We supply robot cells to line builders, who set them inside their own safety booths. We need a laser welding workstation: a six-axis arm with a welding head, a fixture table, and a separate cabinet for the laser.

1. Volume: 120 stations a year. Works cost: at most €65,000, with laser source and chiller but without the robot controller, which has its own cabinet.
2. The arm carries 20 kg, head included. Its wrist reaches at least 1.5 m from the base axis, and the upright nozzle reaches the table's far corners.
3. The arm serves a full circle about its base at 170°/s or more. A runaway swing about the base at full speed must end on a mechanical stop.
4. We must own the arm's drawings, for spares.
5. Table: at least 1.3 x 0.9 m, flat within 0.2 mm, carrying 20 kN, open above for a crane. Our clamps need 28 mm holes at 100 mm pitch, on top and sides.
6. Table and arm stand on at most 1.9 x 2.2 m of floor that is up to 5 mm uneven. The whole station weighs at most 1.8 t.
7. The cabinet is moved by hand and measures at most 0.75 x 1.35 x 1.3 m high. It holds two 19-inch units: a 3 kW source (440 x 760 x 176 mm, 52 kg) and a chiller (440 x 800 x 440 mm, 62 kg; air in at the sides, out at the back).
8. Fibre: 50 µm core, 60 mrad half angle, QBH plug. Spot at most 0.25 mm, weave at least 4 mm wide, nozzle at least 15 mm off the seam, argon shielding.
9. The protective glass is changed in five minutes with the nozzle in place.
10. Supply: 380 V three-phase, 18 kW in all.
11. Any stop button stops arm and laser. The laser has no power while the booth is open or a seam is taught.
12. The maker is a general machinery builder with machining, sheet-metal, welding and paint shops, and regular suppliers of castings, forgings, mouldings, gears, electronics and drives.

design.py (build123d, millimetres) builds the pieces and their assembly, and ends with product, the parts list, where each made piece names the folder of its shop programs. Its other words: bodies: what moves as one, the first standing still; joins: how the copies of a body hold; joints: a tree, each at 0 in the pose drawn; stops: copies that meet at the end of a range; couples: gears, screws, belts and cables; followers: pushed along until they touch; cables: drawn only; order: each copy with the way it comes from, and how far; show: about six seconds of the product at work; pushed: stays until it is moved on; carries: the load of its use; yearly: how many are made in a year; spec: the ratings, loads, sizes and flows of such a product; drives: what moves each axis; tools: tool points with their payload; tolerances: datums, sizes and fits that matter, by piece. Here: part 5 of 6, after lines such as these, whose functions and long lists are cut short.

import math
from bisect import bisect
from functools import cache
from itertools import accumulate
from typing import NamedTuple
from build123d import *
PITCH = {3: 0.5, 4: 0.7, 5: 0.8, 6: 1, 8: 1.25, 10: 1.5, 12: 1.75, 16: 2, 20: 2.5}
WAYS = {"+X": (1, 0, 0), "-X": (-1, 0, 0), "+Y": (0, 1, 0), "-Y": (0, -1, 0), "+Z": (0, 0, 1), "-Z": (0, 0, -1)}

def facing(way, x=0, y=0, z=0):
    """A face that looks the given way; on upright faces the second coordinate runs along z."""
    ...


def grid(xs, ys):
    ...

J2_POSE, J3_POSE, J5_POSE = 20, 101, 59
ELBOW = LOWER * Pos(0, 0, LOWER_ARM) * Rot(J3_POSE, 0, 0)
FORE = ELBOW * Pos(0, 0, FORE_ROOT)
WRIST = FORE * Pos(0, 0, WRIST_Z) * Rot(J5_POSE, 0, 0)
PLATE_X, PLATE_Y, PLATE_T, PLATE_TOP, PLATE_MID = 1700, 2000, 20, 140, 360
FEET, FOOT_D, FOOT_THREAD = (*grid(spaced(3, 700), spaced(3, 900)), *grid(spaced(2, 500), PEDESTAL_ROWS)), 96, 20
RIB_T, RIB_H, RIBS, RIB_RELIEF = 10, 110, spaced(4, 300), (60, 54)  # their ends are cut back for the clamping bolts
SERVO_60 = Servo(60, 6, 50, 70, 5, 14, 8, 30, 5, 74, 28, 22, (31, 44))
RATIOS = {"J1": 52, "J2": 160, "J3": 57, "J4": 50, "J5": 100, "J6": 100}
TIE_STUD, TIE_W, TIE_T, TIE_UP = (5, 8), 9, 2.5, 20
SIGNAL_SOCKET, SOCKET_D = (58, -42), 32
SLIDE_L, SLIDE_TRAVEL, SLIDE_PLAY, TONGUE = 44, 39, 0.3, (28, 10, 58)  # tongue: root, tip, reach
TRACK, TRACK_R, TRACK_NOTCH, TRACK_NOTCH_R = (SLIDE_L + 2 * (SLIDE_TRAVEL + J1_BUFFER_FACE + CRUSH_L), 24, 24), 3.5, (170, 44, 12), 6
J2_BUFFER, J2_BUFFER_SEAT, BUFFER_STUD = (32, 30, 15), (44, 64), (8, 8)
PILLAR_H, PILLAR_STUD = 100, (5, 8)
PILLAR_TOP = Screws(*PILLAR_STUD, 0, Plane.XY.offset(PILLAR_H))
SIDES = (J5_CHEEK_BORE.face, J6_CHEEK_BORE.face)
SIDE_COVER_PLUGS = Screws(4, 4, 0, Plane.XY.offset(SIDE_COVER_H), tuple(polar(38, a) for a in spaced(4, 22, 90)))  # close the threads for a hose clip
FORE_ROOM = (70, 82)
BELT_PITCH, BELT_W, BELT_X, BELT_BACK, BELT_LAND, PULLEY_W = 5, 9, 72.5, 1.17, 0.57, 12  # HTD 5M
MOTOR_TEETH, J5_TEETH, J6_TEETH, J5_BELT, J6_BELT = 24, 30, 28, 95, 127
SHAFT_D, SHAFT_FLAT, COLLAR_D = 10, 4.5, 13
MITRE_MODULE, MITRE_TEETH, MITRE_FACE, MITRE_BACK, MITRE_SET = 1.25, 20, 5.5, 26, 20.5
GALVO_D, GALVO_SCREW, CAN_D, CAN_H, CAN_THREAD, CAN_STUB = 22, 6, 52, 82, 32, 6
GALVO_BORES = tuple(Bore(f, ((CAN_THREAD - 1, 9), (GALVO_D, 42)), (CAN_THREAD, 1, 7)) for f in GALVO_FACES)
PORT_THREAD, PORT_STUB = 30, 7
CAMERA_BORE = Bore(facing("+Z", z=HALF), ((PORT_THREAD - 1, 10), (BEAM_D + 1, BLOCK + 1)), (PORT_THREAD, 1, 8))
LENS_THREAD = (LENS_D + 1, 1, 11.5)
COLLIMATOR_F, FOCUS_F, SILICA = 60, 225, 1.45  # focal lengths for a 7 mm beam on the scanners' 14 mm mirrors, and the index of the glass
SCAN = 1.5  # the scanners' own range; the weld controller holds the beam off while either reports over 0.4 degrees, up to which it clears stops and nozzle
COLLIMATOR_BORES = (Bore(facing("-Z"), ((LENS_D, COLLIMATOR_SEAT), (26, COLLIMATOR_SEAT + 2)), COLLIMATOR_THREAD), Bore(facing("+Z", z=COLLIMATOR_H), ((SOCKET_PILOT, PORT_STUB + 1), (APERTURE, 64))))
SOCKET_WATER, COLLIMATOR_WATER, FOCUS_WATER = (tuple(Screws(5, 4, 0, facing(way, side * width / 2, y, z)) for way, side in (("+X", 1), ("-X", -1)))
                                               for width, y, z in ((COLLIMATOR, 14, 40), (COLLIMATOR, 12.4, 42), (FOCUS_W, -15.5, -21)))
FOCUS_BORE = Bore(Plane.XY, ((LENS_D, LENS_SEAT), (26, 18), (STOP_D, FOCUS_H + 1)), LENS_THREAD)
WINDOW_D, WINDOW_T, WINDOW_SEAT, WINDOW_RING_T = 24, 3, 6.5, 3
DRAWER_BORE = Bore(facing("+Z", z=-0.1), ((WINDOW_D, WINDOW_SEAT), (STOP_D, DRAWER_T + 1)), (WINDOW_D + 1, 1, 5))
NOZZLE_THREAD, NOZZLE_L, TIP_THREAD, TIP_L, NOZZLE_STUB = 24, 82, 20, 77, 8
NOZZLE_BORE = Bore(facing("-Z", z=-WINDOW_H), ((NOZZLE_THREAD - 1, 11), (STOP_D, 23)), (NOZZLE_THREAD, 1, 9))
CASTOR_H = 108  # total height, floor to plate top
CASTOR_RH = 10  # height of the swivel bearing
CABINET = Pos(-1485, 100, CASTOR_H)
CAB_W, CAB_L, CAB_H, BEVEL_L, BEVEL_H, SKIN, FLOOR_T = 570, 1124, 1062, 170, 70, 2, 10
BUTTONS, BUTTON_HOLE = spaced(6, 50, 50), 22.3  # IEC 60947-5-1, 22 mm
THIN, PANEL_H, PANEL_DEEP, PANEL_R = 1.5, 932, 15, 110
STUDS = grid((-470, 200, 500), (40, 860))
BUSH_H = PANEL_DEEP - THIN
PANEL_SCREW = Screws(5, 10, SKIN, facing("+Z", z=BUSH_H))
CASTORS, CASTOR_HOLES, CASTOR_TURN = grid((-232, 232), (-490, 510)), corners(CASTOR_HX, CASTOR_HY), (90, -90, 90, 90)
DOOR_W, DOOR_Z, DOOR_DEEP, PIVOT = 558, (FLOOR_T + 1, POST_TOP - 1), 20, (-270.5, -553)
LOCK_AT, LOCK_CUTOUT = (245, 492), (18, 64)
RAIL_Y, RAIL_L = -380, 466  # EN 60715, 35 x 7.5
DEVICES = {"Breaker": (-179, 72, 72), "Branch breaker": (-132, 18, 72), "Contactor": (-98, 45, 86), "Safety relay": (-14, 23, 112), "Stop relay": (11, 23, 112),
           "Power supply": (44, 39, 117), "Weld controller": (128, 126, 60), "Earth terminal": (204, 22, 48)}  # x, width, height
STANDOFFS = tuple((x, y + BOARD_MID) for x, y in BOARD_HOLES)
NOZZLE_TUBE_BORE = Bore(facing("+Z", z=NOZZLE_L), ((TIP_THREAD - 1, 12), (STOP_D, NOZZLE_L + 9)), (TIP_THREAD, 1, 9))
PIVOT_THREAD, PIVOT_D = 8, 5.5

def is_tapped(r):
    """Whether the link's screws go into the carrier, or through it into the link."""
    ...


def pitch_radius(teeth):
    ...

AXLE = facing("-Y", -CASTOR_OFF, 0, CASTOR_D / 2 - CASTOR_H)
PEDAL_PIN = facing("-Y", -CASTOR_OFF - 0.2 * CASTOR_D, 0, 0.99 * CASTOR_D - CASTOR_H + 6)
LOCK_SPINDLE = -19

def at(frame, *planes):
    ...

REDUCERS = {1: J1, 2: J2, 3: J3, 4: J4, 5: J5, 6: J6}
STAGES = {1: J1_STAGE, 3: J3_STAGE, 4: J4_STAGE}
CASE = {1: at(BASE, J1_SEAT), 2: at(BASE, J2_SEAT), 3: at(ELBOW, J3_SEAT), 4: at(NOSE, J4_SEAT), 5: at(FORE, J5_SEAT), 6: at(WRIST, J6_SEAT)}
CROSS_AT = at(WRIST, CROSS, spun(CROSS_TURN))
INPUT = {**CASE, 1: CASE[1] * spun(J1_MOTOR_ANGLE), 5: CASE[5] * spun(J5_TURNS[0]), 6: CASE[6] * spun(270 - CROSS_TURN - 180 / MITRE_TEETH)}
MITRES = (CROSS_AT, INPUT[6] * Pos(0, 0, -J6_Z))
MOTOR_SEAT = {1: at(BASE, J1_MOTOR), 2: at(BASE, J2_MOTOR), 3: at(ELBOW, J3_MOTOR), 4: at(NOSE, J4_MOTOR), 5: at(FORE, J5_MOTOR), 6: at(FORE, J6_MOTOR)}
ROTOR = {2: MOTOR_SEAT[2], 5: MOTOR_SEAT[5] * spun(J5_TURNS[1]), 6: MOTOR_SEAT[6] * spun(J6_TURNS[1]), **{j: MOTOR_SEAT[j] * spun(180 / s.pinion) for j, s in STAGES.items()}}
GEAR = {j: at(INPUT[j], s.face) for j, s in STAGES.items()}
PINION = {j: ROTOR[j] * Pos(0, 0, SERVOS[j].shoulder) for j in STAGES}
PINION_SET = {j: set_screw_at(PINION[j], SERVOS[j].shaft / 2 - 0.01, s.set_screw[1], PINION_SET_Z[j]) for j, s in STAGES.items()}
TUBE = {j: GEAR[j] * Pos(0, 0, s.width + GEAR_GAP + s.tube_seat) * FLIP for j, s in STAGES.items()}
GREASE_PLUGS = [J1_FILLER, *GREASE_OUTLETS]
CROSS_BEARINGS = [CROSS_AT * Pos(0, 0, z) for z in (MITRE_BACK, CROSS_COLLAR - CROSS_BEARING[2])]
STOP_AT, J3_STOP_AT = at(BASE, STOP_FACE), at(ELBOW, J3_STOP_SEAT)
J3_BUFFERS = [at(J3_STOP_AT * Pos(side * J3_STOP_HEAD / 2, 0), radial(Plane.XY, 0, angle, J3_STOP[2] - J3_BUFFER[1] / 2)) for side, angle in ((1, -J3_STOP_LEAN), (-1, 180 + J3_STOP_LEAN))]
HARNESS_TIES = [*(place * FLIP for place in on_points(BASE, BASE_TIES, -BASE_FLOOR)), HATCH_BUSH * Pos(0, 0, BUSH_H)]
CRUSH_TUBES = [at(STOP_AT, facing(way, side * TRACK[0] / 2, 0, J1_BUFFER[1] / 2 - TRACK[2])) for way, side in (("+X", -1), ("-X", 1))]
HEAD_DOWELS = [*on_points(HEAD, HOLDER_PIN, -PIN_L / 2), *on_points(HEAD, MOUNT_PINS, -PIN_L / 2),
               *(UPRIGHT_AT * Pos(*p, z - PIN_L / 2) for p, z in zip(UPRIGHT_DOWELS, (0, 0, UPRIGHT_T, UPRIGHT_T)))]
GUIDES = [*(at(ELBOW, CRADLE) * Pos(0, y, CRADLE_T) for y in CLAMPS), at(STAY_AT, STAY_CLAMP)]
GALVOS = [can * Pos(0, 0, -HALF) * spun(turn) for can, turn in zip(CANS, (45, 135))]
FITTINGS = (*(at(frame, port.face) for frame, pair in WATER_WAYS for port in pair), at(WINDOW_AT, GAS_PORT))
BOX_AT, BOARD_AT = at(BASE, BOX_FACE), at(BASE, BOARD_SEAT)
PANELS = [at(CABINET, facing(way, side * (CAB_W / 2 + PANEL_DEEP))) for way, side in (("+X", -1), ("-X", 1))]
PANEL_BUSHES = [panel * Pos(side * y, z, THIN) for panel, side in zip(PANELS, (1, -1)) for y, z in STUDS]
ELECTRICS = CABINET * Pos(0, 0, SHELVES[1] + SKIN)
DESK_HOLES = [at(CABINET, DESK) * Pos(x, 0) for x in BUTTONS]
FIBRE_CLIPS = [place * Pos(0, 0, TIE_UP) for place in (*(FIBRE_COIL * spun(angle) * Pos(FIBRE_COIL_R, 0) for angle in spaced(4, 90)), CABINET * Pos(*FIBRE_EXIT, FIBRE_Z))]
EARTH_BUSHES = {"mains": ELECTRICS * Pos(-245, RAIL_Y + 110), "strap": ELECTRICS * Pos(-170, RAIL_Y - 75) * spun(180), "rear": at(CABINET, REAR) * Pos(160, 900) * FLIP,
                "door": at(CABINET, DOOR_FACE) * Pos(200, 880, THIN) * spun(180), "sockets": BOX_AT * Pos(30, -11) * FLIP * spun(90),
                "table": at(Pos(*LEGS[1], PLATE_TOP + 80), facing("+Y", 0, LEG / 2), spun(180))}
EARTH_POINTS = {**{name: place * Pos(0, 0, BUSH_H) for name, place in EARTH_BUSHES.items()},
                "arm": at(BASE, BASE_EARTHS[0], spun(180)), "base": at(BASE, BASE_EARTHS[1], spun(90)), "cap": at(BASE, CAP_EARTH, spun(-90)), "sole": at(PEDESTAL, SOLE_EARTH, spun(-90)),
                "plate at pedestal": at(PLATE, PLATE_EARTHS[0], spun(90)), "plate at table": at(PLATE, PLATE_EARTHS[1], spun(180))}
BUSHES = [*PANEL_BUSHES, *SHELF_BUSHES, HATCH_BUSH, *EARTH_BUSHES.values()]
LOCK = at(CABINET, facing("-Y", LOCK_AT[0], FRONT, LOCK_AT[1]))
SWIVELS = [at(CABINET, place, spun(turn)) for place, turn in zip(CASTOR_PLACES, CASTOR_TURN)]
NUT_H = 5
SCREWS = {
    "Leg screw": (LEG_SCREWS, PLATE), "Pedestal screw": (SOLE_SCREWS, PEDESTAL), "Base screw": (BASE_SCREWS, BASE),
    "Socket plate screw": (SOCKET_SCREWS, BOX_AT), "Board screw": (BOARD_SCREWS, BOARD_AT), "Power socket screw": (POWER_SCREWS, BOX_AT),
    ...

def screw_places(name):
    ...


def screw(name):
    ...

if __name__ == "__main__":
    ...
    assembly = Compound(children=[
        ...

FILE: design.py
        *[place * screw("J4 motor screw") for place in screw_places("J4 motor screw")],  # J4 motor screw
        *[place * screw("J5 motor screw") for place in screw_places("J5 motor screw")],  # J5 motor screw
        *[place * screw("J6 motor screw") for place in screw_places("J6 motor screw")],  # J6 motor screw
        *[place * screw("Gland screw") for place in screw_places("Gland screw")],  # Gland screw
        *[place * screw("Duct screw") for place in screw_places("Duct screw")],  # Duct screw
        *[place * screw("Duct cover screw") for place in screw_places("Duct cover screw")],  # Duct cover screw
        *[place * screw("Stop cover screw") for place in screw_places("Stop cover screw")],  # Stop cover screw
        *[place * screw("Stop dog screw") for place in screw_places("Stop dog screw")],  # Stop dog screw
        *[place * screw("Stop block screw") for place in screw_places("Stop block screw")],  # Stop block screw
        *[place * screw("Rear stop screw") for place in screw_places("Rear stop screw")],  # Rear stop screw
        *[place * screw("Stay screw") for place in screw_places("Stay screw")],  # Stay screw
        *[place * screw("Connector plate screw") for place in screw_places("Connector plate screw")],  # Connector plate screw
        *[place * screw("Hatch screw") for place in screw_places("Hatch screw")],  # Hatch screw
        *[place * screw("Arm cap screw") for place in screw_places("Arm cap screw")],  # Arm cap screw
        *[place * screw("J3 gear case screw") for place in screw_places("J3 gear case screw")],  # J3 gear case screw
        *[place * screw("J4 gear case screw") for place in screw_places("J4 gear case screw")],  # J4 gear case screw
        *[place * screw("J1 gear screw") for place in screw_places("J1 gear screw")],  # J1 gear screw
        *[place * screw("J3 gear screw") for place in screw_places("J3 gear screw")],  # J3 gear screw
        *[place * screw("J4 gear screw") for place in screw_places("J4 gear screw")],  # J4 gear screw
        *[place * screw("Elbow cover screw") for place in screw_places("Elbow cover screw")],  # Elbow cover screw
        *[place * screw("Post screw") for place in screw_places("Post screw")],  # Post screw
        *[place * screw("Cradle screw, thread lock") for place in screw_places("Cradle screw, thread lock")],  # Cradle screw, thread lock
        *[place * screw("Guide screw") for place in screw_places("Guide screw")],  # Guide screw
        *[place * screw("J5 plate screw") for place in screw_places("J5 plate screw")],  # J5 plate screw
        *[place * screw("J6 plate screw") for place in screw_places("J6 plate screw")],  # J6 plate screw
        *[place * screw("Side cover screw") for place in screw_places("Side cover screw")],  # Side cover screw
        *[place * screw("Cartridge screw") for place in screw_places("Cartridge screw")],  # Cartridge screw
        *[place * screw("Tool screw") for place in screw_places("Tool screw")],  # Tool screw
        *[place * screw("Upright screw") for place in screw_places("Upright screw")],  # Upright screw
        *[place * screw("Head screw") for place in screw_places("Head screw")],  # Head screw
        *[place * screw("Holder screw") for place in screw_places("Holder screw")],  # Holder screw
        *[place * screw("Lid screw") for place in screw_places("Lid screw")],  # Lid screw
        *[place * screw("Collimator screw") for place in screw_places("Collimator screw")],  # Collimator screw
        *[place * screw("Fibre socket screw") for place in screw_places("Fibre socket screw")],  # Fibre socket screw
        *[place * screw("Plug box screw") for place in screw_places("Plug box screw")],  # Plug box screw
        *[place * screw("Focus screw") for place in screw_places("Focus screw")],  # Focus screw
        *[place * screw("Drawer screw") for place in screw_places("Drawer screw")],  # Drawer screw
        *[place * screw("Castor screw") for place in screw_places("Castor screw")],  # Castor screw
        *[place * screw("Panel screw") for place in screw_places("Panel screw")],  # Panel screw
        *[place * screw("Chiller screw") for place in screw_places("Chiller screw")],  # Chiller screw
        *[place * screw("Source screw") for place in screw_places("Source screw")],  # Source screw
        *[place * screw("Rear screw") for place in screw_places("Rear screw")],  # Rear screw
        *[place * screw("Rail screw") for place in screw_places("Rail screw")],  # Rail screw
        *[place * screw("Valve screw") for place in screw_places("Valve screw")],  # Valve screw
        *[place * screw("Earth screw") for place in screw_places("Earth screw")],  # Earth screw
    ])


# Pieces

WHITE, GREY, DARK, BLACK, PANEL_WHITE = "#f1efe2 paint", "#58595b paint", "#454547 paint", "#141416 paint", "#ececea paint"
URETHANE = "#e9c46a plastic"
S235, S355, DC01, A356, AL6061 = "mild steel S235", "structural steel S355", "steel DC01", "aluminium A356", "aluminium 6061-T6"


def spot(frame, *point):
    return [round(v, 3) for v in (frame * Pos(*point)).position]


def way(frame, *direction):
    return [round(v, 5) for v in ((frame * Pos(*direction)).position - frame.position).normalized()]


def thread(face, d, pitch, depth, male=False, start=0):
    return {"male": male, "d": d, "pitch": pitch, "from": spot(face.location, 0, 0, -start), "to": spot(face.location, 0, 0, -depth)}


def threads_of(s):
    return [thread(Plane(s.face.location * Pos(*p)), s.d, PITCH[s.d], s.thread) for p in s.points]


def ports(*bores):
    return [thread(bore.face, *bore.thread) for bore in bores]


def stub_thread(d, length, pitch=1, start=2):
    return [thread(Plane.XY, d, pitch, length, True, start)]


def made(material, finish, *names, **more):
    return {name: {"folder": name.lower().replace(" ", "_"), "material": material, "finish": finish, **more} for name in names}


def unit(name, *parts):
    """parts: piece, material, finish, grams and, if it has any, threads."""
    return {p[0]: {"bought": name, "material": p[1], "finish": p[2], "grams": p[3], **({"threads": p[4]} if p[4:] and p[4] else {})} for p in parts}


def panel_nut(piece, d, grams):
    return unit(f"panel nut M{d} x 1.5", (piece, "brass", "nickel", grams, [thread(Plane.XY.offset(NUT_H), d, 1.5, NUT_H)]))


def ball_bearing(piece, name, grams):
    return unit(name, (f"{piece} inner ring", "steel", "steel", 0.35 * grams), (f"{piece} outer ring", "steel", "steel", 0.65 * grams))


MOTOR_PARTS = ("stator", "rotor", "brake", "encoder")


def servo_motor(piece, name, grams):
    return unit(f"AC servo motor {name}, 17-bit absolute encoder", *((f"{piece} {part}", "steel", "steel" if part == "rotor" else BLACK, round(share * grams)) for part, share in zip(MOTOR_PARTS, (0.58, 0.22, 0.16, 0.04))))


def reducer(j, name, grams, *more):
    r, stage = REDUCERS[j], STAGES.get(j)
    return unit(name, (f"J{j} reducer case", "steel", {1: WHITE, 4: WHITE, 6: "blackened steel"}.get(j, "steel"), round(0.33 * grams)),
                (f"J{j} reducer carrier", "steel", "steel", round(0.5 * grams), is_tapped(r) and threads_of(r.out_screws)),
                (f"J{j} reducer input", "steel", "steel", round(0.06 * grams), stage and threads_of(stage.screws.on(stage.face))),
                (f"J{j} output bearing", "steel", "steel", round(1.2 * r.carrier_d)), (f"J{j} lip seal", "rubber NBR", "black rubber", round(r.carrier_d / 20)),
                *([(f"J{j} tube seal", "rubber NBR", "black rubber", round(r.hollow / 20))] if stage else []), *more)


M22, M32 = stub_thread(22, 14, 1.5, 0), stub_thread(SOCKET_D, 14, 1.5, 0)
PIECES = {
    **made(S235, GREY, "Shared plate", "Table rib", "Table leg", "Leg plug", "Leg seat", "Pedestal sole", "Pedestal wall", "Pedestal cap"),
    **made(S355, GREY, "Table side", "Table end"), **made(S355, "steel", "Table top"),
    **made("ductile iron", WHITE, "Base", "Turret"), **made(A356, WHITE, "Cable duct", "Lower arm", "Elbow housing", "Forearm", "Wrist housing", "Duct cover", "Elbow cover"),
    **made(AL6061, WHITE, "J3 gear case", "J4 gear case", "Side cover", "Conduit post", "Conduit guide", "Conduit cap", "Bracket adapter", "Bracket upright"),
    **made("PA12", WHITE, "Arm cap"), **made(S235, "zinc steel", "Crush tube", "Connector plate"),
    **made("steel C45", WHITE, "J1 stop dog", "J2 stop block", "J3 stop block"), **made("alloy steel 42CrMo4", "blackened steel", "J1 stop slide"), **made(S235, WHITE, "J1 stop cover"), **made(S355, "blackened steel", "J2 clamp ring"),
    **made(DC01, WHITE, "Socket plate", "Harness hatch"), **made(S235, WHITE, "Conduit cradle", "Conduit stay"), **made("FR4", "green", "Encoder board"),
    **made("alloy steel 42CrMo4", "steel", "J1 gear", "J3 gear", "J4 gear", "J1 pinion", "J3 pinion", "J4 pinion", "Cross shaft"),
    **made("steel C45", "steel", "J1 guide tube", "J3 guide tube", "J4 guide tube", "Bearing cartridge"), **made("steel C45", WHITE, "Tool flange"), **made(S235, "zinc steel", "Motor plate"),
    **made("phenolic laminate", "black plastic", "Insulating spacer"), **made(AL6061, "aluminium", "Mirror holder", "Block lid"), **made(AL6061, "aluminium", "Window drawer", threads=ports(DRAWER_BORE)),
    **made(AL6061, "aluminium", "Mirror block", threads=ports(CAMERA_BORE, *GALVO_BORES)), **made(AL6061, "aluminium", "Collimator block", threads=ports(COLLIMATOR_BORES[0])),
    **made(AL6061, "aluminium", "Focus block", threads=ports(FOCUS_BORE)), **made(AL6061, "aluminium", "Window block", threads=ports(NOZZLE_BORE)),
    **made(AL6061, "aluminium", "Galvo can", threads=stub_thread(CAN_THREAD, CAN_STUB)), **made(AL6061, "aluminium", "Camera tube", threads=stub_thread(PORT_THREAD, PORT_STUB)),
    **made("stainless steel 303", "stainless steel", "Nozzle tube", threads=stub_thread(NOZZLE_THREAD, NOZZLE_STUB) + ports(NOZZLE_TUBE_BORE)),
    **made("copper", "copper", "Nozzle tip", threads=stub_thread(TIP_THREAD, NOZZLE_STUB)),
    **made(S235, BLACK, "Cabinet floor", "Rack post", "Latch keeper"), **made(S235, DARK, "Door lintel"), **made(DC01, BLACK, "Cabinet wall", "Cabinet shelf", "Air baffle"),
    **made(DC01, DARK, "Cabinet top", "Cabinet door", "Rear panel"), **made(DC01, PANEL_WHITE, "Left panel", "Right panel", "Panel corner"),
    **servo_motor("Main motor", "130 frame, 2 kW, 9.5 N m, 30 peak, 5000 rpm, brake 24 V 12 N m, shaft oil seal", 12200),
    **servo_motor("J3 motor", "86 frame, 1 kW, 3.2 N m, 11 peak, 6000 rpm, brake 24 V 3.9 N m, shaft oil seal", 4400),
    **servo_motor("J4 motor", "60 frame, 400 W, 1.27 N m, 4.4 peak, 6000 rpm, brake 24 V 1.4 N m, shaft oil seal", 1750),
    **servo_motor("Wrist motor", "60 frame, 200 W, 0.64 N m, 2.2 peak, 6000 rpm, brake 24 V 1.4 N m", 1350),
    **reducer(1, "hollow cycloidal reducer, 52 to 1, 1180 N m, with two angular contact bearings", 20000),
    **reducer(2, "cycloidal reducer, 160 to 1, 1225 N m, with two angular contact bearings", 13900),
    **reducer(3, "hollow cycloidal reducer, 57 to 1, 400 N m, with two angular contact bearings", 8800),
    **reducer(4, "strain wave reducer, size 32, flange 142, pilot 120, hollow 21, 50 to 1, 76 N m, with crossed roller bearing", 3200),
    **reducer(5, "strain wave reducer, high-torque size 20, flange 90, pilot 72, 100 to 1, 52 N m, sealed, with crossed roller bearing and input shaft on two ball bearings", 980,
              ("J5 input bearing inner ring", "steel", "steel", 6), ("J5 input bearing outer ring", "steel", "steel", 11), ("J5 input seal", "rubber NBR", "black rubber", 2)),
    **reducer(6, "strain wave reducer, high-torque size 20, flange 96, pilot 72, 100 to 1, 52 N m, with crossed roller bearing", 980),
    **ball_bearing("J1 gear bearing", "ball bearing 6811, 55 x 72 x 9", 80), **ball_bearing("J3 gear bearing", "ball bearing 6806, 30 x 42 x 7", 26),
    **ball_bearing("J4 gear bearing", "ball bearing 6804, 20 x 32 x 7", 18), **ball_bearing("Cross bearing", "ball bearing 6900, 10 x 22 x 6", 10),
    **ball_bearing("Input bearing", "ball bearing 6200, 10 x 30 x 9", 32), **ball_bearing("Cheek bearing", "sealed ball bearing 6811-2RS, 55 x 72 x 9", 80),
    **unit("radial shaft seal 13 x 22 x 4", ("Cross shaft seal", "rubber NBR", "black rubber", 2)), **unit("shim rings DIN 988, 10 x 16, pack of 1 mm", ("Mitre shim", "steel", "steel", 1)),
    **unit("polyurethane buffer cap 23 x 23 x 6 for 16 mm tube, 90 Shore A", ("J1 buffer", "polyurethane", URETHANE, 3)),
    **unit("polyurethane buffer 32 x 30 x 15 on a steel plate, stud M8, 90 Shore A", ("J2 buffer", "polyurethane", URETHANE, 36, stub_thread(*BUFFER_STUD, PITCH[8], 0))),
    **unit("polyurethane buffer 42 x 44 x 44 on a steel plate, stud M8, 90 Shore A", ("J2 rear buffer", "polyurethane", URETHANE, 130, stub_thread(*BUFFER_STUD, PITCH[8], 0))),
    **unit("polyurethane buffer pad 18 x 18 x 4, 90 Shore A", ("J3 buffer", "polyurethane", URETHANE, 1.5)),
    **{piece: {"bought": f"timing pulley HTD 5M, {teeth} teeth, 9 mm belt, bore {bore}", "material": "aluminium", "finish": "aluminium", "grams": grams,
               "threads": [thread(facing("-X", 1 - pitch_radius(teeth)), 4, PITCH[4], pitch_radius(teeth) - 1 - bore / 2)]}
       for piece, teeth, bore, grams in (("Motor pulley", MOTOR_TEETH, SERVO_60.shaft, 28), ("J5 pulley", J5_TEETH, SHAFT_D, 50), ("J6 pulley", J6_TEETH, SHAFT_D, 43))},
    **{piece: {"bought": f"timing belt HTD 5M, 9 wide, endless, {count * BELT_PITCH} long, {count} teeth", "material": "rubber", "finish": "black rubber", "grams": round(0.15 * count), "flexible": True}
       for piece, count in (("J5 belt", J5_BELT), ("J6 belt", J6_BELT))},
    **unit("mitre gear, module 1.25, 20 teeth, hardened, bore 10", ("Mitre gear", "steel", "steel", 30, [thread(facing("-X", -10, 0, MITRE_SET), 4, PITCH[4], 5)])),
    **unit("levelling foot M20 x 100, steel base 96, 2000 kg", ("Levelling foot", "steel", "chrome", 900, [thread(Plane.XY.offset(PLATE_TOP - 1), FOOT_THREAD, PITCH[FOOT_THREAD], 95, True)])),
    **unit("heavy-duty modular panel connector, size 16 B, keyed, 9 contacts of 40 A, 24 of 10 A and earth, 250 V", ("Power socket", "aluminium", "grey paint", 290)),
    **unit("circular panel connector M32, keyed, 37 poles", ("Arm socket", "aluminium", "nickel", 90, M32)), **panel_nut("Arm socket nut", SOCKET_D, 14),
    **unit("circular panel connector M32, keyed, 26 poles", ("Interface socket", "aluminium", "nickel", 90, M32)), **panel_nut("Rear socket nut", SOCKET_D, 14),

    **unit("mains inlet connector M32, 5 poles, 400 V 32 A", ("Mains inlet", "PA6", "red plastic", 80, M32)),
    **unit("insulating boot for an M32 inlet, 56 long, 1000 V", ("Inlet shroud", "rubber EPDM", "black rubber", 14)),
    **unit("circular panel connector M25, keyed, 16 poles", ("Booth socket", "aluminium", "nickel", 50, stub_thread(25, 14, 1.5, 0))), **panel_nut("Booth socket nut", 25, 11),
    **unit("louvred enclosure filter for a 92 x 92 cut-out, IP54, snap-in, with mat", ("Filter louvre", "ABS V0", "dark grey plastic", 60), ("Filter mat", "felt", "white felt", 3)),
    **unit("conduit gland M50 for 42 mm conduit", ("Conduit gland", "PA6", "black plastic", 60, stub_thread(50, 14, 1.5, 0))), **panel_nut("Conduit gland nut", 50, 35),
    **unit("bulkhead push-in fitting M16 for 6 mm tube", ("Gas inlet", "brass", "nickel", 30, stub_thread(16, 14, 1.5, 0))), **panel_nut("Gas inlet nut", 16, 6),
    **unit("push-in fitting M5 for 6 mm tube", ("Push-in fitting", "brass", "nickel", 6, stub_thread(5, 4, PITCH[5], 0))),
    **unit("ring dowel 8.5 x 11 x 10, hardened", ("Ring dowel", "steel", "steel", 3)), **unit("serrated lock washer M5, DIN 6798 A, 5.3 x 10", ("Lock washer", "steel", "zinc steel", 0.4)),
    **unit("taper screw plug M6, hexagon socket, with sealant", ("Grease plug", "steel", "zinc steel", 1, stub_thread(6, 6, PITCH[6], 0))),
    **unit("insulating shoulder bush for M5, laminate, 7 x 11.5, flange 17", ("Insulating bush", "phenolic laminate", "black plastic", 0.7)),
    **unit("heavy washer M5, DIN 7349, 5.3 x 15 x 2", ("Head washer", "steel", "zinc steel", 2.4)),
    **unit("rubber grommet for a 6 mm hole, 6 x 4, 1.5 mm panel", ("Can grommet", "rubber", "black rubber", 0.23)),
    **unit("split harness grommet, 60 mm hole, bore 23, 6 mm wall", ("Duct grommet", "rubber", "black rubber", 38)),
    **unit("rubber grommet strip for 2 mm sheet, 915 long", ("Slot grommet", "rubber", "black rubber", 13)),
    **unit("split rubber cable sleeve 50 x 12, two bores of 16", ("J1 cable sleeve", "rubber", "black rubber", 22)),
    **unit("split rubber cable sleeve 26 x 14, bore 16", ("J3 cable sleeve", "rubber", "black rubber", 6)), **unit("split rubber cable sleeve 16 x 12, bore 12", ("J4 cable sleeve", "rubber", "black rubber", 1.4)),
    **{piece: {"bought": f"standoff {kind}, {up:g} high, stud M5", "material": "PA6", "finish": "black plastic", "grams": 5, "threads": stub_thread(*TIE_STUD, PITCH[5], 0)}
       for piece, kind, up in (("Harness tie", "cable clip 16", TIE_UP), ("Fibre clip", "cable clip 16", TIE_UP), ("Forearm tie", "cable clip 12", FORE_ROOM[1] / 2))},
    **unit("rectangular power connector, 12 poles at 4.2, 600 V 9 A, crimp contacts, keyed, with latch, snap-in", ("Wrist power socket", "PA6 V0", "white plastic", 9), ("Wrist power plug", "PA6 V0", "white plastic", 10)),
    **unit("screened rectangular signal connector, 14 poles, 50 V 2 A, crimp contacts, keyed, with latch, snap-in", ("Wrist signal socket", "PA6 V0", "black plastic", 7), ("Wrist signal plug", "PA6 V0", "black plastic", 8)),
    **unit("hexagon spacer M5 x 100, male and female, 10 across flats", ("Connector pillar", "steel", "zinc steel", 66, stub_thread(*PILLAR_STUD, PITCH[5], 0) + threads_of(PILLAR_TOP))),
    **{f"J{j} tube bush": {"bought": f"push-in cable bush with rounded mouth, for a bore of {s.tube_bore}", "material": "PTFE", "finish": "white plastic", "grams": round(s.tube_bore / 7)} for j, s in STAGES.items()},
    **unit("blind rubber grommet, 60 mm hole, 4.5 mm wall", ("Elbow cover cap", "rubber", "black rubber", 55)),
    **unit("worm-drive hose clip 32 to 50, 9 wide, DIN 3017", ("Conduit band", "stainless steel", "stainless steel", 18)),
    **unit("grease nipple M6", ("Grease nipple", "steel", "zinc steel", 3, stub_thread(6, 4, PITCH[6], 0))),
    **unit("split flanged cable gland for four cables", ("Harness gland", "PA6", "black plastic", 30)),
    **unit("galvanometer scanner motor with position encoder and 14 mm mirror, 15 V", ("Galvo motor", "steel", "black paint", 180), ("Galvo mirror", "steel", "chrome", 20)),
    **unit("dichroic mirror 25 x 2, fused silica", ("Fixed mirror", "glass", "clear", 2)),
    **unit(f"fused silica lens, 30 across, f {COLLIMATOR_F}, coated for 1080 nm", ("Collimating lens", "glass", "clear", 7)),
    **unit(f"fused silica lens, 30 across, f {FOCUS_F}, coated for 1080 nm", ("Focus lens", "glass", "clear", 7)),
    **unit(f"protective window {WINDOW_D} x {WINDOW_T}, fused silica", ("Protective window", "glass", "clear", 3)),
    **unit("lens retaining ring M25 x 1", ("Window ring", "aluminium", "black paint", 1.6, [thread(Plane.XY.offset(WINDOW_RING_T), *DRAWER_BORE.thread[:2], WINDOW_RING_T, True)])),
    **unit("lens retaining ring M31 x 1", ("Lens ring", "aluminium", "black paint", 2, [thread(Plane.XY.offset(4), *LENS_THREAD[:2], 4, True)])),
    **unit("QBH fibre socket, water cooled, with flange, interlock and slit conduit collar, fibre end flush with its pilot",
           ("Fibre socket", "stainless steel", "stainless steel", 380, [t for port in SOCKET_WATER for t in threads_of(port)])),
    **unit("connector box for scanner and sensor leads", ("Plug box", "aluminium", "aluminium", 60)), **unit("bullet camera 22 mm, 12 V", ("Camera", "aluminium", "black paint", 70)),
    **unit("swivel castor with brake, 80 x 30 nylon, plate 100 x 85, 120 kg", ("Castor plate", "steel", "zinc steel", 295), ("Castor fork", "steel", "zinc steel", 306),
           ("Castor wheel", "PA6", "light grey plastic", 101), ("Castor pedal", "steel", "zinc steel", 51)),
    **unit("rack water chiller 19 inch 10U, two circuits, 230 V 2.5 kW, cools a 3 kW fibre laser, with side intakes, rear fan, flow switch and thermostat", ("Chiller", "steel", PANEL_WHITE, 62000)),
    **unit("fibre laser source 3 kW, 19 inch 4U, 380 V 9 kW, water cooled", ("Laser source", "steel", "light grey paint", 52000)),
    **unit(f"DIN rail 35 x 7.5 x {RAIL_L}", ("DIN rail", "steel", "zinc steel", 180)), **unit("circuit breaker with 30 mA residual current trip, 3 poles and neutral, 400 V 32 A, with rail clip", ("Breaker", "PA6", "white plastic", 480)),
    **unit("circuit breaker, 1 pole and neutral, 230 V 16 A, with rail clip", ("Branch breaker", "PA6", "white plastic", 120)),
    **unit("contactor, 3 poles, 400 V 32 A, coil 24 V, NC mirror contact, with rail clip", ("Contactor", "PA6", "grey plastic", 480)),
    **unit("safety relay, two channels, monitored manual reset and feedback loop, 24 V, with rail clip", ("Safety relay", "PA6", "yellow plastic", 190)),
    **unit("emergency stop relay, two channels, four safety contacts, monitored manual reset, 24 V, with rail clip", ("Stop relay", "PA6", "yellow plastic", 190)),
    **unit("protective earth terminal block, 6 ways, 10 mm2, with rail clip", ("Earth terminal", "PA6", "green plastic", 90)),
    **unit("power supply 230 V to 24 V 10 A, with rail clip", ("Power supply", "aluminium", "aluminium", 1000)),
    **unit("laser weld controller with two scanner drivers, 24 V, with rail clip", ("Weld controller", "aluminium", "black paint", 700)),
    **unit("solenoid valve 2/2, 24 V 5 W, for 6 mm tube", ("Gas valve", "brass", "brass", 200)), **unit("ring terminal M5, 6 mm2", ("Earth tag", "copper", "tin", 1.2)),
    **unit("key switch 22 mm, 2 NO", ("Key switch", "PA6", "chrome", 50, M22), ("Key switch barrel", "brass", "chrome", 25)),
    **unit("signal lamp 22 mm, LED 24 V", ("Power lamp", "PA6", "black plastic", 20, M22), ("Power lamp cap", "PC", "#9bd11f plastic", 6)),
    **unit("lit push button 22 mm, 1 NO, 24 V", ("Push button", "PA6", "black plastic", 35, M22), ("Push button cap", "PC", "#8fc63a plastic", 4)),
    **unit("emergency stop button, 22 mm metal collar, 40 mm mushroom, two NC contacts", ("Emergency stop button", "PA6", "chrome", 42, M22), ("Emergency stop head", "PA6", "#e0202a plastic", 14)),
    **panel_nut("Button nut", 22, 8), **unit("flush cabinet lock 22 x 72, quarter turn, with spring clip", ("Door lock", "zinc", "chrome", 110), ("Door lock tongue", "steel", "chrome", 35)),
    **unit("dog point screw M8 x 16, with thread lock patch", ("Door pivot screw", "stainless steel", "stainless steel", 2.5, stub_thread(PIVOT_THREAD, FLOOR_T, PITCH[PIVOT_THREAD], 1))),
    **unit("thrust washer 6 x 12 x 1, bronze", ("Door washer", "bronze", "bronze", 0.7)),
    **unit("weld-on threaded bush M5, 20 x 13.5", ("Weld bush", S235, "steel", 30, [thread(PANEL_SCREW.face, 5, PITCH[5], BUSH_H)])),
    "Base dowel": {"bought": "ISO2338 10x30"}, "Duct dowel": {"bought": "ISO2338 10x30"}, "Tool dowel": {"bought": "ISO2338 6x16"}, "Head dowel": {"bought": "ISO2338 6x16"},
    "Board standoff": {"bought": "STANDOFF M3x12"}, "Window seal": {"bought": "ORING 20x1.5"}, "Drawer seal": {"bought": "ORING 28x1.5"}, "Foot lock nut": {"bought": "ISO4035 M20"},
    # All set screws, and the cap screws of arm, head and castors, are set with thread lock; gear rooms and covers are closed with liquid gasket
    **{name: {"bought": f"ISO4026 M{d}x{length}"} for name, (d, length) in {**{f"J{j} pinion set screw": s.set_screw for j, s in STAGES.items()}, "Motor pulley set screw": (4, 8),
       "Pulley set screw": (4, 8), "Mitre set screw": (4, 5), "Galvo set screw": (6, 16), "Camera set screw": (4, 6), "Side cover plug": SIDE_COVER_PLUGS[:2]}.items()},
    **{name: {"bought": f"ISO4762 M{s.d}x{s.length:g}", "finish": "zinc steel"} for name, (s, *_) in SCREWS.items()},
}
COPIES = {
    "Levelling foot": len(FEET), "Foot lock nut": len(FEET), "Table rib": len(RIBS), "Weld bush": len(BUSHES), "Board standoff": len(STANDOFFS), "Button nut": len(BUTTONS), "Push-in fitting": len(FITTINGS), "Push button": 3, "Push button cap": 3,
    **dict.fromkeys(("Table leg", "Leg plug", "Pedestal wall", "Rack post", "Castor plate", "Castor fork", "Castor wheel", "Castor pedal", "Ring dowel", "Insulating bush", "Head washer", "Leg seat"), 4),
    "Grease plug": len(GREASE_PLUGS), "Harness tie": len(HARNESS_TIES), "Fibre clip": len(FIBRE_CLIPS), "Head dowel": len(HEAD_DOWELS), "Side cover plug": len(SIDES) * len(SIDE_COVER_PLUGS.points),
    **dict.fromkeys(("Earth tag", "Lock washer"), len(EARTH_POINTS)), **dict.fromkeys(("Conduit guide", "Conduit cap"), len(GUIDES)),
    **dict.fromkeys(("Table side", "Table end", "Base dowel", "Duct dowel", "Side cover", "Motor plate", "Motor pulley", "Motor pulley set screw", "Pulley set screw",
                     "Mitre gear", "Mitre set screw", "Cross bearing inner ring", "Cross bearing outer ring", "Galvo motor", "Galvo mirror", "Galvo set screw", "Galvo can", "Can grommet", "Lens ring",
                     "Crush tube", "Connector pillar", "Drawer seal", "Filter louvre", "Filter mat", "J1 buffer", "J3 buffer", "Mitre shim", "Block lid", "Slot grommet", "J5 input bearing inner ring", "J5 input bearing outer ring",
                     "Cabinet wall", "Cabinet shelf", "Door pivot screw", "Panel corner", "Contactor", "Rear socket nut", *(f"{m} motor {part}" for m in ("Main", "Wrist") for part in MOTOR_PARTS)), 2),
    **{f"J{j} output bearing": len(r.bearings) for j, r in REDUCERS.items()}, **{f"J{j} lip seal": len(r.seals) for j, r in REDUCERS.items()}, **{name: len(screw_places(name)) for name in SCREWS},
}


def every(*pieces):
    return [f"{piece}-{k + 1}" for piece in pieces for k in range(COPIES.get(piece, 1))]


def motor(j, *parts):
    piece, k = {1: ("Main", 1), 2: ("Main", 2), 3: ("J3", 1), 4: ("J4", 1), 5: ("Wrist", 1), 6: ("Wrist", 2)}[j]
    return [f"{piece} motor {part}-{k}" for part in parts or MOTOR_PARTS]


def motor_side(j):
    return motor(j, "stator", "brake", "encoder") + every(f"J{j} motor screw", *((f"J{j} guide tube", f"J{j} tube bush", f"J{j} cable sleeve", f"J{j} gear bearing inner ring") if j in STAGES else ()))


def earth(name):
    """The tag, washer and screw of an earth point."""
    k = list(EARTH_POINTS).index(name)
    return [every(piece)[k] for piece in ("Earth tag", "Lock washer", "Earth screw")]


*UNDER_SHELF, ON_HATCH = every("Weld bush")[len(PANEL_BUSHES):-len(EARTH_BUSHES)]
EARTH_BUSH = dict(zip(EARTH_BUSHES, every("Weld bush")[-len(EARTH_BUSHES):]))


def conduit_clamp(k):
    return [f"Conduit guide-{k}", f"Conduit cap-{k}", *every("Guide screw")[2 * k - 2:2 * k]]


def case_side(j):
    return every(f"J{j} reducer case", f"J{j} output bearing", f"J{j} lip seal", f"J{j} case screw")


def in_carrier(j):
    return every(f"J{j} tube seal") if j in STAGES else every("J5 input seal", "J5 input bearing outer ring") if j == 5 else []


def carrier_side(j):
    return every(f"J{j} reducer carrier", f"J{j} carrier screw") + in_carrier(j)


# Motion

BODIES = {
    "frame": every("Shared plate", "Base"),
    "turret": every("Turret", "Grease nipple", "Harness gland", "Gland screw", "Cable duct", "Duct grommet", "Duct screw", "Duct cover", "Duct cover screw", "Duct dowel", "J2 buffer", "J2 rear buffer", "J1 stop dog", "Stop dog screw")
    + every("J2 stop block", "Rear stop screw", "Conduit stay", "Stay screw") + conduit_clamp(3) + every("Grease plug")[:2] + carrier_side(1) + motor_side(1) + motor_side(2) + case_side(2),
    "lower arm": every("Lower arm", "Arm cap", "Arm cap screw", "Harness hatch", "Hatch screw", "J2 clamp ring") + [ON_HATCH, "Harness tie-3"] + carrier_side(2) + carrier_side(3),
    "elbow": every("Elbow housing", "J3 gear case", "J3 gear case screw", "J4 gear case", "J4 gear case screw", "Elbow cover", "Elbow cover screw", "J3 buffer", "J3 stop block", "Stop block screw", "Elbow cover cap",
                   "Connector pillar", "Connector plate", "Connector plate screw", "Wrist power socket", "Wrist power plug", "Wrist signal socket", "Wrist signal plug",
                   "Conduit post", "Post screw", "Conduit cradle", "Cradle screw, thread lock", "Ring dowel") + conduit_clamp(1) + conduit_clamp(2) + every("Grease plug")[2:6]
    + case_side(3) + motor_side(3) + case_side(4) + motor_side(4),
    "forearm": every("Forearm", "Forearm tie", "Side cover", "Side cover plug", "Side cover screw", "Motor plate", "J5 plate screw", "J6 plate screw", "J5 belt", "J6 belt", "Cheek bearing outer ring")
    + carrier_side(4) + case_side(5) + motor_side(5) + motor_side(6),
    "wrist": every("Wrist housing", "Bearing cartridge", "Cartridge screw", "Cheek bearing inner ring", "Cross bearing outer ring", "Cross shaft seal", "Input bearing outer ring")
    + every("Grease plug")[6:8] + carrier_side(5) + case_side(6),
    "tool": every("Tool flange", "Tool dowel", "Tool screw", "Bracket adapter", "Bracket upright", "Upright screw", "Insulating spacer", "Insulating bush", "Head screw", "Mirror block", "Mirror holder", "Holder screw",
                  "Fixed mirror", "Block lid", "Lid screw", "Galvo motor", "Galvo set screw", "Galvo can", "Can grommet", "Collimator block", "Collimator screw", "Fibre socket", "Plug box", "Plug box screw",
                  "Camera tube", "Camera", "Camera set screw", "Collimating lens", "Focus lens", "Lens ring", "Focus block", "Focus screw", "Window block", "Window drawer", "Drawer screw", "Protective window", "Window seal",
                  "Window ring", "Drawer seal", "Fibre socket screw", "Conduit band", "Head dowel", "Head washer", "Nozzle tube", "Nozzle tip", "Push-in fitting") + carrier_side(6),
    **{f"J{j} input": every(f"J{j} reducer input", f"J{j} gear", f"J{j} gear screw", f"J{j} gear bearing outer ring") for j in STAGES},
    **{f"J{j} rotor": motor(j, "rotor") + every(f"J{j} pinion", f"J{j} pinion set screw") for j in STAGES},
    "J2 rotor": motor(2, "rotor") + every("J2 reducer input"),
    "J5 input": ["J5 reducer input-1", "J5 pulley-1", "Pulley set screw-1", *every("J5 input bearing inner ring")],
    "J6 input": ["J6 reducer input-1", "Mitre gear-2", "Mitre shim-2", "Mitre set screw-2", "Input bearing inner ring-1"],
    "cross shaft": ["Cross shaft-1", "Mitre gear-1", "Mitre shim-1", "Mitre set screw-1", "J6 pulley-1", "Pulley set screw-2", *every("Cross bearing inner ring")],
    **{f"J{j} rotor": [*motor(j, "rotor"), f"Motor pulley-{j - 4}", f"Motor pulley set screw-{j - 4}"] for j in (5, 6)},
    "first mirror": ["Galvo mirror-1"], "second mirror": ["Galvo mirror-2"], "J1 stop": ["J1 stop slide-1"],
    "door": ["Cabinet door-1", "Door lock-1", EARTH_BUSH["door"], *earth("door")], "latch": ["Door lock tongue-1"],
    **{f"castor {body} {k + 1}": [f"Castor {piece}-{k + 1}"] for k in range(len(CASTORS)) for body, piece in (("swivel", "fork"), ("axle", "wheel"), ("brake", "pedal"))},
}


def hinge(name, on, moves, frame, axis=(0, 0, 1), **more):
    return {"name": name, "type": "hinge", "on": on, "moves": moves, "at": spot(frame, 0, 0, 0), "axis": way(frame, *axis), **more}


def shaft(name, on, frame, axis=(0, 0, 1)):
    return hinge(name, on, name, frame, axis)


DOOR_OPENS = 108
JOINTS = [
    # The bare arm's ranges; the controller's zones keep arm, head and conduit clear of table, cabinet and each other
    hinge("J1", "frame", "turret", CASE[1], range=[-180, 180]),
    hinge("J2", "turret", "lower arm", CASE[2], (0, 0, -1), range=[-105 - J2_POSE, 155 - J2_POSE]),
    hinge("J3", "lower arm", "elbow", CASE[3], (0, 0, -1), range=[-150 - J3_POSE, 163 - J3_POSE]),
    hinge("J4", "elbow", "forearm", CASE[4], range=[-270, 270]),
    hinge("J5", "forearm", "wrist", WRIST, (1, 0, 0), range=[-145 - J5_POSE, 145 - J5_POSE]),
    hinge("J6", "wrist", "tool", CASE[6], range=[-360, 360]),
    shaft("J1 input", "turret", GEAR[1]), shaft("J1 rotor", "turret", ROTOR[1], (0, 0, -1)), shaft("J2 rotor", "turret", ROTOR[2], (0, 0, -1)),
    shaft("J3 input", "elbow", GEAR[3]), shaft("J3 rotor", "elbow", ROTOR[3], (0, 0, -1)),
    shaft("J4 input", "elbow", GEAR[4], (0, 0, -1)), shaft("J4 rotor", "elbow", ROTOR[4]),
    shaft("J5 input", "forearm", INPUT[5]), shaft("J5 rotor", "forearm", ROTOR[5]),
    shaft("J6 input", "wrist", INPUT[6]), shaft("cross shaft", "wrist", CROSS_BEARINGS[0]), shaft("J6 rotor", "forearm", ROTOR[6]),
    hinge("wobble x", "tool", "first mirror", GALVOS[0], range=[-SCAN, SCAN]), hinge("wobble y", "tool", "second mirror", GALVOS[1], range=[-SCAN, SCAN]),
    {"name": "J1 stop", "type": "slide", "on": "frame", "moves": "J1 stop", "at": spot(STOP_AT, 0, 0, -TRACK[2] / 2), "axis": [1, 0, 0], "range": [-SLIDE_TRAVEL, SLIDE_TRAVEL]},
    # The latch is drawn open; at -90 it lies behind the keeper
    hinge("door", "frame", "door", CABINET * Pos(*PIVOT, LOCK_AT[1]), (0, 0, -1), range=[0, DOOR_OPENS], holds_by="hand"),
    hinge("latch", "door", "latch", LOCK * Pos(0, LOCK_SPINDLE), range=[-90, 0], holds_by=["Door lock-1", "Door lock tongue-1"]),
    *(joint for k, place in enumerate(SWIVELS, 1) for joint in (shaft(f"castor swivel {k}", "frame", place * Pos(0, 0, -CASTOR_RH)), shaft(f"castor axle {k}", f"castor swivel {k}", at(place, AXLE)))),
    *(hinge(f"castor brake {k}", f"castor swivel {k}", f"castor brake {k}", at(place, PEDAL_PIN), range=[0, 15], holds_by=[f"Castor fork-{k}", f"Castor pedal-{k}"]) for k, place in enumerate(SWIVELS, 1)),
]
COUPLES = [
    *({"follows": "J2 rotor" if j == 2 else f"J{j} input", "drive": f"J{j}", "ratio": RATIOS[f"J{j}"] * (1 if j < 4 else -1),
       "between": [f"J{j} reducer input-1", f"J{j} reducer carrier-1"], "unit": True} for j in REDUCERS),
    *({"follows": f"J{j} rotor", "drive": f"J{j} input", "ratio": -s.gear / s.pinion, "between": [f"J{j} pinion-1", f"J{j} gear-1"]} for j, s in STAGES.items()),
    {"follows": "J5 rotor", "drive": "J5 input", "between": ["Motor pulley-1", "J5 pulley-1"], "belt": "J5 belt-1"},
    {"follows": "cross shaft", "drive": "J6 input", "ratio": -1, "between": ["Mitre gear-1", "Mitre gear-2"]},
    # The J6 rotor also turns by 28 / 24 of J5's angle
    {"follows": "J6 rotor", "drive": "cross shaft", "between": ["Motor pulley-2", "J6 pulley-1"], "belt": "J6 belt-1"},
]
# Rated: motor torque x ratio x 0.8 (cycloidal) or 0.72 to 0.78 (strain wave), but no more than the reducer's rating; peak: no more than motor or reducer allows
RATINGS = {1: (980, 2900, 190), 2: (1216, 3060, 180), 3: (400, 1000, 180), 4: (70, 216, 400), 5: (52, 96, 285), 6: (52, 73, 305)}
DRIVES = [
    *({"joint": f"J{j}", "by": motor(j, "stator", "rotor"), "rated": rated, "peak": peak, "speed": speed, "brake": True, **({"with": "J5"} if j == 6 else {})} for j, (rated, peak, speed) in RATINGS.items()),
    *({"joint": joint, "by": [f"Galvo motor-{k}", f"Galvo mirror-{k}"], "rated": 0.03, "peak": 0.12, "speed": 2000, "brake": False} for k, joint in ((1, "wobble x"), (2, "wobble y"))),
]


def welded(piece, *others):
    return [[piece, other, "weld"] for other in others]


# Welds are MIG fillets on plate and tube, and TIG on the cabinet's sheet
JOINS = [
    *welded("Table top-1", *every("Table side", "Table end", "Table rib")), *([f"Table leg-{k}", f"Leg plug-{k}", "weld"] for k in (1, 2, 3, 4)),
    *(join for k, (end, side) in enumerate(grid((1, 2), (1, 2)), 1) for join in welded(f"Leg seat-{k}", f"Table leg-{k}", f"Table end-{end}", f"Table side-{side}")),
    *welded("Table side-1", *every("Table end", "Table rib")), *welded("Table side-2", *every("Table end", "Table rib")),
    *welded("Pedestal sole-1", *every("Pedestal wall")), *welded("Pedestal cap-1", *every("Pedestal wall")),
    *welded("Cabinet floor-1", *every("Cabinet wall", "Rack post")), *welded("Cabinet wall-2", "Latch keeper-1"),
    *(join for k in (1, 2) for join in welded(f"Cabinet wall-{k}", f"Rack post-{k}", f"Rack post-{k + 2}", *every("Air baffle", "Cabinet shelf", "Door lintel", "Cabinet top"))),
    *welded("Left panel-1", "Panel corner-1", *every("Weld bush")[:len(STUDS)]), *welded("Right panel-1", "Panel corner-2", *every("Weld bush")[len(STUDS):len(PANEL_BUSHES)]),
    *welded("Cabinet shelf-2", *UNDER_SHELF, EARTH_BUSH["mains"], EARTH_BUSH["strap"]),
    *welded("Rear panel-1", EARTH_BUSH["rear"]), *welded("Cabinet door-1", EARTH_BUSH["door"]), *welded("Socket plate-1", EARTH_BUSH["sockets"]), *welded("Table leg-2", EARTH_BUSH["table"]), *welded("Harness hatch-1", ON_HATCH),
    *([dowel, "Pedestal cap-1", "press"] for dowel in every("Base dowel")), ["Tool dowel-1", "Tool flange-1", "press"],
    *([dowel, "Turret-1", "press"] for dowel in every("Duct dowel")), *([dowel, "Mirror block-1" if k < 3 else "Bracket upright-1", "press"] for k, dowel in enumerate(every("Head dowel"))),
    *([pad, "Base-1", "glue"] for pad in every("J1 buffer")), *([pad, "J3 stop block-1", "glue"] for pad in every("J3 buffer")),
    *([tube, pad, "press"] for tube, pad in zip(every("Crush tube"), every("J1 buffer"))), ["Inlet shroud-1", "Mains inlet-1", "press"], ["Conduit band-1", "Fibre socket-1", "clamp"],
    *([standoff, "Socket plate-1", "press"] for standoff in every("Board standoff")),
    *([f"J{j} guide tube-1", housing, "press"] for j, housing in ((1, "Turret-1"), (3, "J3 gear case-1"), (4, "J4 gear case-1"))),
    *([f"J{j} {liner}-1", f"J{j} guide tube-1", "press"] for j in STAGES for liner in ("cable sleeve", "tube bush")),
    *([f"J{j} gear bearing outer ring-1", f"J{j} gear-1", "press"] for j in STAGES),
    # The 10 mm shafts are at size; the rings' bores are up to 0.008 under it
    *([f"Cross bearing {ring} ring-{k}", seat, "press"] for k in (1, 2) for ring, seat in (("inner", "Cross shaft-1"), ("outer", "Bearing cartridge-1"))),
    ["Input bearing inner ring-1", "J6 reducer input-1", "press"], ["Input bearing outer ring-1", "Wrist housing-1", "press"],
    ["Cheek bearing inner ring-1", "Bearing cartridge-1", "press"], ["Cross shaft seal-1", "Bearing cartridge-1", "press"],
    *([louvre, "Rear panel-1", "snap"] for louvre in every("Filter louvre")), *([socket, "Connector plate-1", "snap"] for socket in every("Wrist power socket", "Wrist signal socket")),
    # The lock and the rail's devices hold on by spring clips of their own, which aren't drawn
    ["Fixed mirror-1", "Mirror holder-1", "glue"], ["Door lock-1", "Cabinet door-1", "clamp"], *([device, "DIN rail-1", "clamp"] for device in every(*DEVICES)),
]


# Order of assembly; the harness goes in before the covers, and its split sleeves and grommet with it

WORLD = Location()


def put(copies, frame=WORLD, side="+Z", travel=60):
    return {"put": copies if isinstance(copies, list) else [copies], "from": way(frame, *WAYS[side]), "travel": travel}


def fasten(name, travel=40, only=None):
    pattern, *frames = SCREWS[name]
    count, copies = len(pattern.points), every(name)
    return [put(copies[k * count:(k + 1) * count], at(frame, pattern.face), "+Z", pattern.length + travel) for k, frame in enumerate(frames) if only in (None, k)]


def fasten_singly(name, travel):
    """For screws that are brought in from the side, one at a time."""
    return [{**step, "put": [copy]} for step in fasten(name, travel) for copy in step["put"]]


def built(name, first, *steps):
    return {"group": name, "steps": [{"put": first if isinstance(first, list) else [first]}, *steps]}


def reducer_unit(j):
    return every(f"J{j} reducer case", f"J{j} reducer carrier", f"J{j} reducer input", f"J{j} output bearing", f"J{j} lip seal") + in_carrier(j)


def rings(bearing, k=1):
    return [f"{bearing} inner ring-{k}", f"{bearing} outer ring-{k}"]


def plugged(*numbers):
    return [put(f"Grease plug-{k}", GREASE_PLUGS[k - 1]) for k in numbers]


def fittings(*numbers):
    return [put(f"Push-in fitting-{k}", FITTINGS[k - 1], travel=80) for k in numbers]


def tube_fitted(j):
    return [put(f"J{j} guide tube-1", TUBE[j], travel=70), put(f"J{j} cable sleeve-1", TUBE[j], travel=STAGES[j].tube_length + 10), put(f"J{j} tube bush-1", TUBE[j])]


def earthed(*names, travel=60):
    return [put(copy, EARTH_POINTS[name], travel=travel) for name in names for copy in earth(name)]


def conduit_clamped(k):
    return [put(f"Conduit guide-{k}", GUIDES[k - 1], travel=80), put(f"Conduit cap-{k}", GUIDES[k - 1], travel=80), *fasten("Guide screw", 50, k - 1)]


def gear_fitted(j):
    return [put(f"J{j} gear-1", GEAR[j]), *fasten(f"J{j} gear screw"), put(rings(f"J{j} gear bearing"), GEAR[j])]


def motor_fitted(j):
    return [built(f"J{j} motor", motor(j), put(f"J{j} pinion-1", PINION[j]), put(f"J{j} pinion set screw-1", PINION_SET[j], travel=90)),
            put(f"@J{j} motor", MOTOR_SEAT[j], "-Z", 400), *fasten(f"J{j} motor screw", 330)]


def belt_drive_fitted(j, driven):
    k, seat = j - 4, MOTOR_SEAT[j]
    return [built(f"J{j} motor", motor(j), put(f"Motor plate-{k}", seat), *fasten(f"J{j} motor screw", 110), put(f"Motor pulley-{k}", seat), put(f"Motor pulley set screw-{k}", ROTOR[j], "-X")),
            put(f"@J{j} motor", seat, travel=140), *fasten(f"J{j} plate screw"), put(f"J{j} pulley-1", driven), put(f"Pulley set screw-{k}", driven, "-X"),
            {"put": [f"J{j} belt-1"], "in_place": "wound"}]  # the endless belt slides on together with the driven pulley


def panel_built(name, panel, k):
    count = len(STUDS)
    return [built(name, panel, put(f"Panel corner-{k + 1}", PANELS[k]), put(every("Weld bush")[k * count:(k + 1) * count], PANELS[k])), put(f"@{name}", PANELS[k], "-Z"),
            put(every("Panel screw")[k * count:(k + 1) * count], PANELS[k], travel=120)]


FOOT_GROUPS = [f"foot {k + 1}" for k in range(len(FEET))]
TABLE_STEPS = [
    *(built(name, foot, put(nut)) for name, foot, nut in zip(FOOT_GROUPS, every("Levelling foot"), every("Foot lock nut"))),
    *(built(f"leg {k}", f"Table leg-{k}", put(f"Leg plug-{k}", side="-Z"), put(f"Leg seat-{k}")) for k in (1, 2, 3, 4)),
    built("table", "Table top-1", put(every("Table rib"), side="-Z"), put("Table end-1", side="-X"), put("Table end-2", side="+X"), put("Table side-1", side="-Y"), put("Table side-2", side="+Y"),
          *(put(f"@leg {k}", side="-Z", travel=200) for k in (1, 2, 3, 4)), put(EARTH_BUSH["table"], side="+Y")),
    built("pedestal", "Pedestal sole-1", *(put(wall, travel=450) for wall in every("Pedestal wall")), put("Pedestal cap-1"), put(every("Base dowel"))),
]
CABINET_STEPS = built(
    "cabinet", "Cabinet floor-1", put("Cabinet wall-1", side="-X"), put("Cabinet wall-2", side="+X"), put("Air baffle-1", side="+Y", travel=320), put("Cabinet shelf-1", travel=650),
    built("upper shelf", "Cabinet shelf-2", put(UNDER_SHELF, side="-Z"), put([EARTH_BUSH["mains"], EARTH_BUSH["strap"]])), put("@upper shelf", travel=650),
    put(every("Rack post"), travel=1100), put("Latch keeper-1", side="-Y"), built("lintel", "Door lintel-1", put("Door pivot screw-2")), put("@lintel", travel=100), put("Cabinet top-1", travel=100),
    put(every("Castor plate", "Castor fork", "Castor wheel", "Castor pedal"), side="-Z"), *fasten("Castor screw", CASTOR_H),
    *panel_built("left side", "Left panel-1", 0), *panel_built("right side", "Right panel-1", 1),
    built("rail", "DIN rail-1", *(put(device, side="+X", travel=500) for device in every(*DEVICES))),
    {"put": ["@rail"], "turn": {"at": spot(ELECTRICS, 0, RAIL_Y, 0), "axis": [0, 0, -1], "angle": 40}, "path": [[0, 0, 20], [0, 1200, 0]]}, *fasten("Rail screw"),
    *({"put": [clip], "path": [[0, 0, -40], [0, 800, 0]]} for clip in every("Fibre clip")),
    put("Gas valve-1", side="+Y", travel=400), *fasten("Valve screw"), *({"put": [strip], "path": [[0, 0, 30], [0, 200, 0]]} for strip in every("Slot grommet")),
    *({"put": [copy], "path": [[0, 0, 130], [160, 0, 0], [0, -400, 0]]} for name in ("mains", "strap") for copy in earth(name)),
    put(every("Key switch", "Key switch barrel", "Power lamp", "Power lamp cap", "Push button", "Push button cap", "Emergency stop button", "Emergency stop head"), DESK_HOLES[0], travel=90),
    put(every("Button nut"), DESK_HOLES[0], "-Z", 45),
    put("Chiller-1", side="-Y", travel=900), *fasten("Chiller screw", 70), put("Laser source-1", side="-Y", travel=900), *fasten("Source screw", 70),
    built("rear", "Rear panel-1", put(EARTH_BUSH["rear"], side="-Y"), put(every("Conduit gland", "Mains inlet", "Interface socket", "Booth socket", "Gas inlet", "Filter louvre", "Filter mat"), side="+Y"),
          put(every("Conduit gland nut", "Rear socket nut", "Booth socket nut", "Gas inlet nut"), side="-Y"), put("Inlet shroud-1", side="-Y"), *earthed("rear")),
    built("door", "Cabinet door-1", put(EARTH_BUSH["door"], side="+Y"), *earthed("door"), put(["Door lock-1", "Door lock tongue-1"], side="-Y")),
    {"put": ["@door"], "turn": {"at": spot(CABINET, *PIVOT, DOOR_Z[1] - THIN / 2), "axis": [-1, 0, 0], "angle": 1.5}, "path": [[0, 0, -5], [0, -80, 0]]},
    put("Door washer-1", side="-Y"), put("Door pivot screw-1", side="-Z", travel=20), put("@rear", side="+Y"), *fasten("Rear screw"))
ELBOW_STEPS = built(
    "elbow", "J3 gear case-1", *tube_fitted(3), *plugged(3, 4), put(every("Connector pillar"), side="+X"), put("Connector plate-1", side="+X"), *fasten("Connector plate screw"),
    put(every("Wrist power socket", "Wrist signal socket"), side="+X"), *motor_fitted(3),
    built("J3 reducer", reducer_unit(3), *gear_fitted(3)), put("@J3 reducer", CASE[3], travel=120), *fasten("J3 case screw", 60),
    put(every("Ring dowel")[:2], ELBOW, "+X", 200), put("Elbow housing-1", ELBOW, "+X", 240), *fasten("J3 gear case screw", 80), put(every("Ring dowel")[2:], ELBOW),
    built("nose", "J4 gear case-1", *tube_fitted(4), *plugged(5, 6), *motor_fitted(4)), put("@nose", ELBOW, travel=140), *fasten("J4 gear case screw", 60),
    built("J3 stop", "J3 stop block-1", *(put(pad, place) for pad, place in zip(every("J3 buffer"), J3_BUFFERS))), put("@J3 stop", ELBOW, "-X", 70), *fasten("Stop block screw", 60))
WRIST_STEPS = built(
    "wrist", "Wrist housing-1", *plugged(7, 8),
    built("J6 reducer", reducer_unit(6), put(rings("Input bearing"), WRIST, "-Z"), put("Mitre shim-2", WRIST, "-Z"), put("Mitre gear-2", WRIST, "-Z"), put("Mitre set screw-2", MITRES[1], "-X")),
    put("@J6 reducer", WRIST, travel=90), *fasten("J6 case screw"), put("Tool flange-1", WRIST), *fasten("J6 carrier screw"), put("Tool dowel-1", WRIST))
FOREARM_STEPS = built(
    "forearm", "Forearm-1", {"put": ["Forearm tie-1"], "path": [[far * v for v in way(FORE, *WAYS[side])] for side, far in (("+Y", 20), ("+Z", 70), ("+X", 100))]},
    put(reducer_unit(4), FORE, "-Z"), *fasten("J4 carrier screw"), *gear_fitted(4), WRIST_STEPS, put("@wrist", WRIST, travel=200),
    put(reducer_unit(5) + every("J5 input bearing inner ring"), CASE[5]), *fasten("J5 case screw"), *fasten("J5 carrier screw"),
    # The outer bearing is pressed onto the bare shaft; the inner one goes in last, by both its rings, with shaft and cartridge standing on a stepped anvil
    built("cross shaft", "Cross shaft-1", put(rings("Cross bearing", 2), CROSS_AT, "-Z")),
    built("cartridge", "Bearing cartridge-1", put("@cross shaft", CROSS_AT, travel=70), put(rings("Cross bearing", 1), CROSS_AT, "-Z"),
          put("Cross shaft seal-1", CROSS_AT), put(rings("Cheek bearing"), CROSS_AT), put("Mitre shim-1", CROSS_AT, "-Z"), put("Mitre gear-1", CROSS_AT, "-Z"), put("Mitre set screw-1", CROSS_AT, "-X")),
    put("@cartridge", CROSS_AT, travel=80), *fasten("Cartridge screw"), *belt_drive_fitted(5, INPUT[5]), *belt_drive_fitted(6, CROSS_AT))
ARM_STEPS = built(
    "arm", "Base-1", *plugged(9), *({"put": [tie], "path": [[0, 0, 40], [0, 140, 0]]} for tie in every("Harness tie")[:2]),
    built("J1 reducer", reducer_unit(1), *gear_fitted(1)), put("@J1 reducer", travel=100), *fasten("J1 case screw", 70),
    *(step for k, place in enumerate(CRUSH_TUBES, 1) for step in (built(f"J1 buffer {k}", f"Crush tube-{k}", put(f"J1 buffer-{k}", place)), put(f"@J1 buffer {k}"))),
    *earthed("arm", travel=120), *earthed("base"), put("J1 stop slide-1"), put("J1 stop cover-1"), *fasten("Stop cover screw"),
    built("turret", "Turret-1", *tube_fitted(1), put("J1 stop dog-1", side="-Z", travel=120), *fasten("Stop dog screw", 100), put(every("Duct dowel"), side="-X", travel=120),
          put("Grease plug-1", travel=360), put("Grease plug-2", side="+X", travel=170)), put("@turret", travel=140), *fasten("J1 carrier screw", 130),
    put(reducer_unit(2), CASE[2], travel=140), *fasten("J2 case screw", 80), put("Grease nipple-1", side="+X", travel=170), *motor_fitted(1),
    put("Harness gland-1", side="+X", travel=120), *fasten("Gland screw", 120), put(motor(2), side="+X", travel=240), *fasten("J2 motor screw", 230),
    built("J2 stop", "J2 stop block-1", put("J2 rear buffer-1"), put("Conduit stay-1", side="+Y"), *fasten("Stay screw")), put("@J2 stop", side="-X", travel=160), *fasten("Rear stop screw"),
    put("Lower arm-1", side="-X", travel=120), put("J2 clamp ring-1", side="-X", travel=130), *fasten("J2 carrier screw", 130), ELBOW_STEPS, put("@elbow", side="+X", travel=380), *fasten("J3 carrier screw", 120),
    FOREARM_STEPS, put("@forearm", ELBOW, travel=120), *fasten_singly("J4 case screw", 15),
    put("Side cover-1", side="+X"), put("Side cover-2", side="-X"), *fasten("Side cover screw"), put(every("Side cover plug")[:4], side="+X"), put(every("Side cover plug")[4:], side="-X"),
    # The wrist's leads come down the J4 tube with bare crimp contacts, which are latched into their plugs at the open elbow
    put(every("Wrist power plug", "Wrist signal plug"), side="+X"), put("Elbow cover-1", side="+X"), *fasten("Elbow cover screw"), put("Elbow cover cap-1", side="+X"),
    put("Arm cap-1", side="-X"), *fasten("Arm cap screw"), built("hatch", "Harness hatch-1", put(ON_HATCH, side="+X"), put("Harness tie-3", side="+X")), put("@hatch", side="-X", travel=110), *fasten("Hatch screw", 60),
    built("duct", "Cable duct-1", put("Duct grommet-1", side="-X"), put("J2 buffer-1", side="-Y", travel=160)), put("@duct", side="-X", travel=220), *fasten("Duct screw", 200),
    put("Duct cover-1", side="-X"), *fasten("Duct cover screw"),
    built("sockets", "Socket plate-1", put(EARTH_BUSH["sockets"], BOX_AT, "-Z"), *earthed("sockets"),
          put(every("Board standoff"), BOX_AT), put(every("Arm socket"), BOX_AT), put(every("Arm socket nut"), BOX_AT, "-Z"),
          put("Power socket-1", BOX_AT), *fasten("Power socket screw"), put("Encoder board-1", BOARD_AT), *fasten("Board screw")),
    put("@sockets", BOX_AT), *fasten("Socket plate screw"))
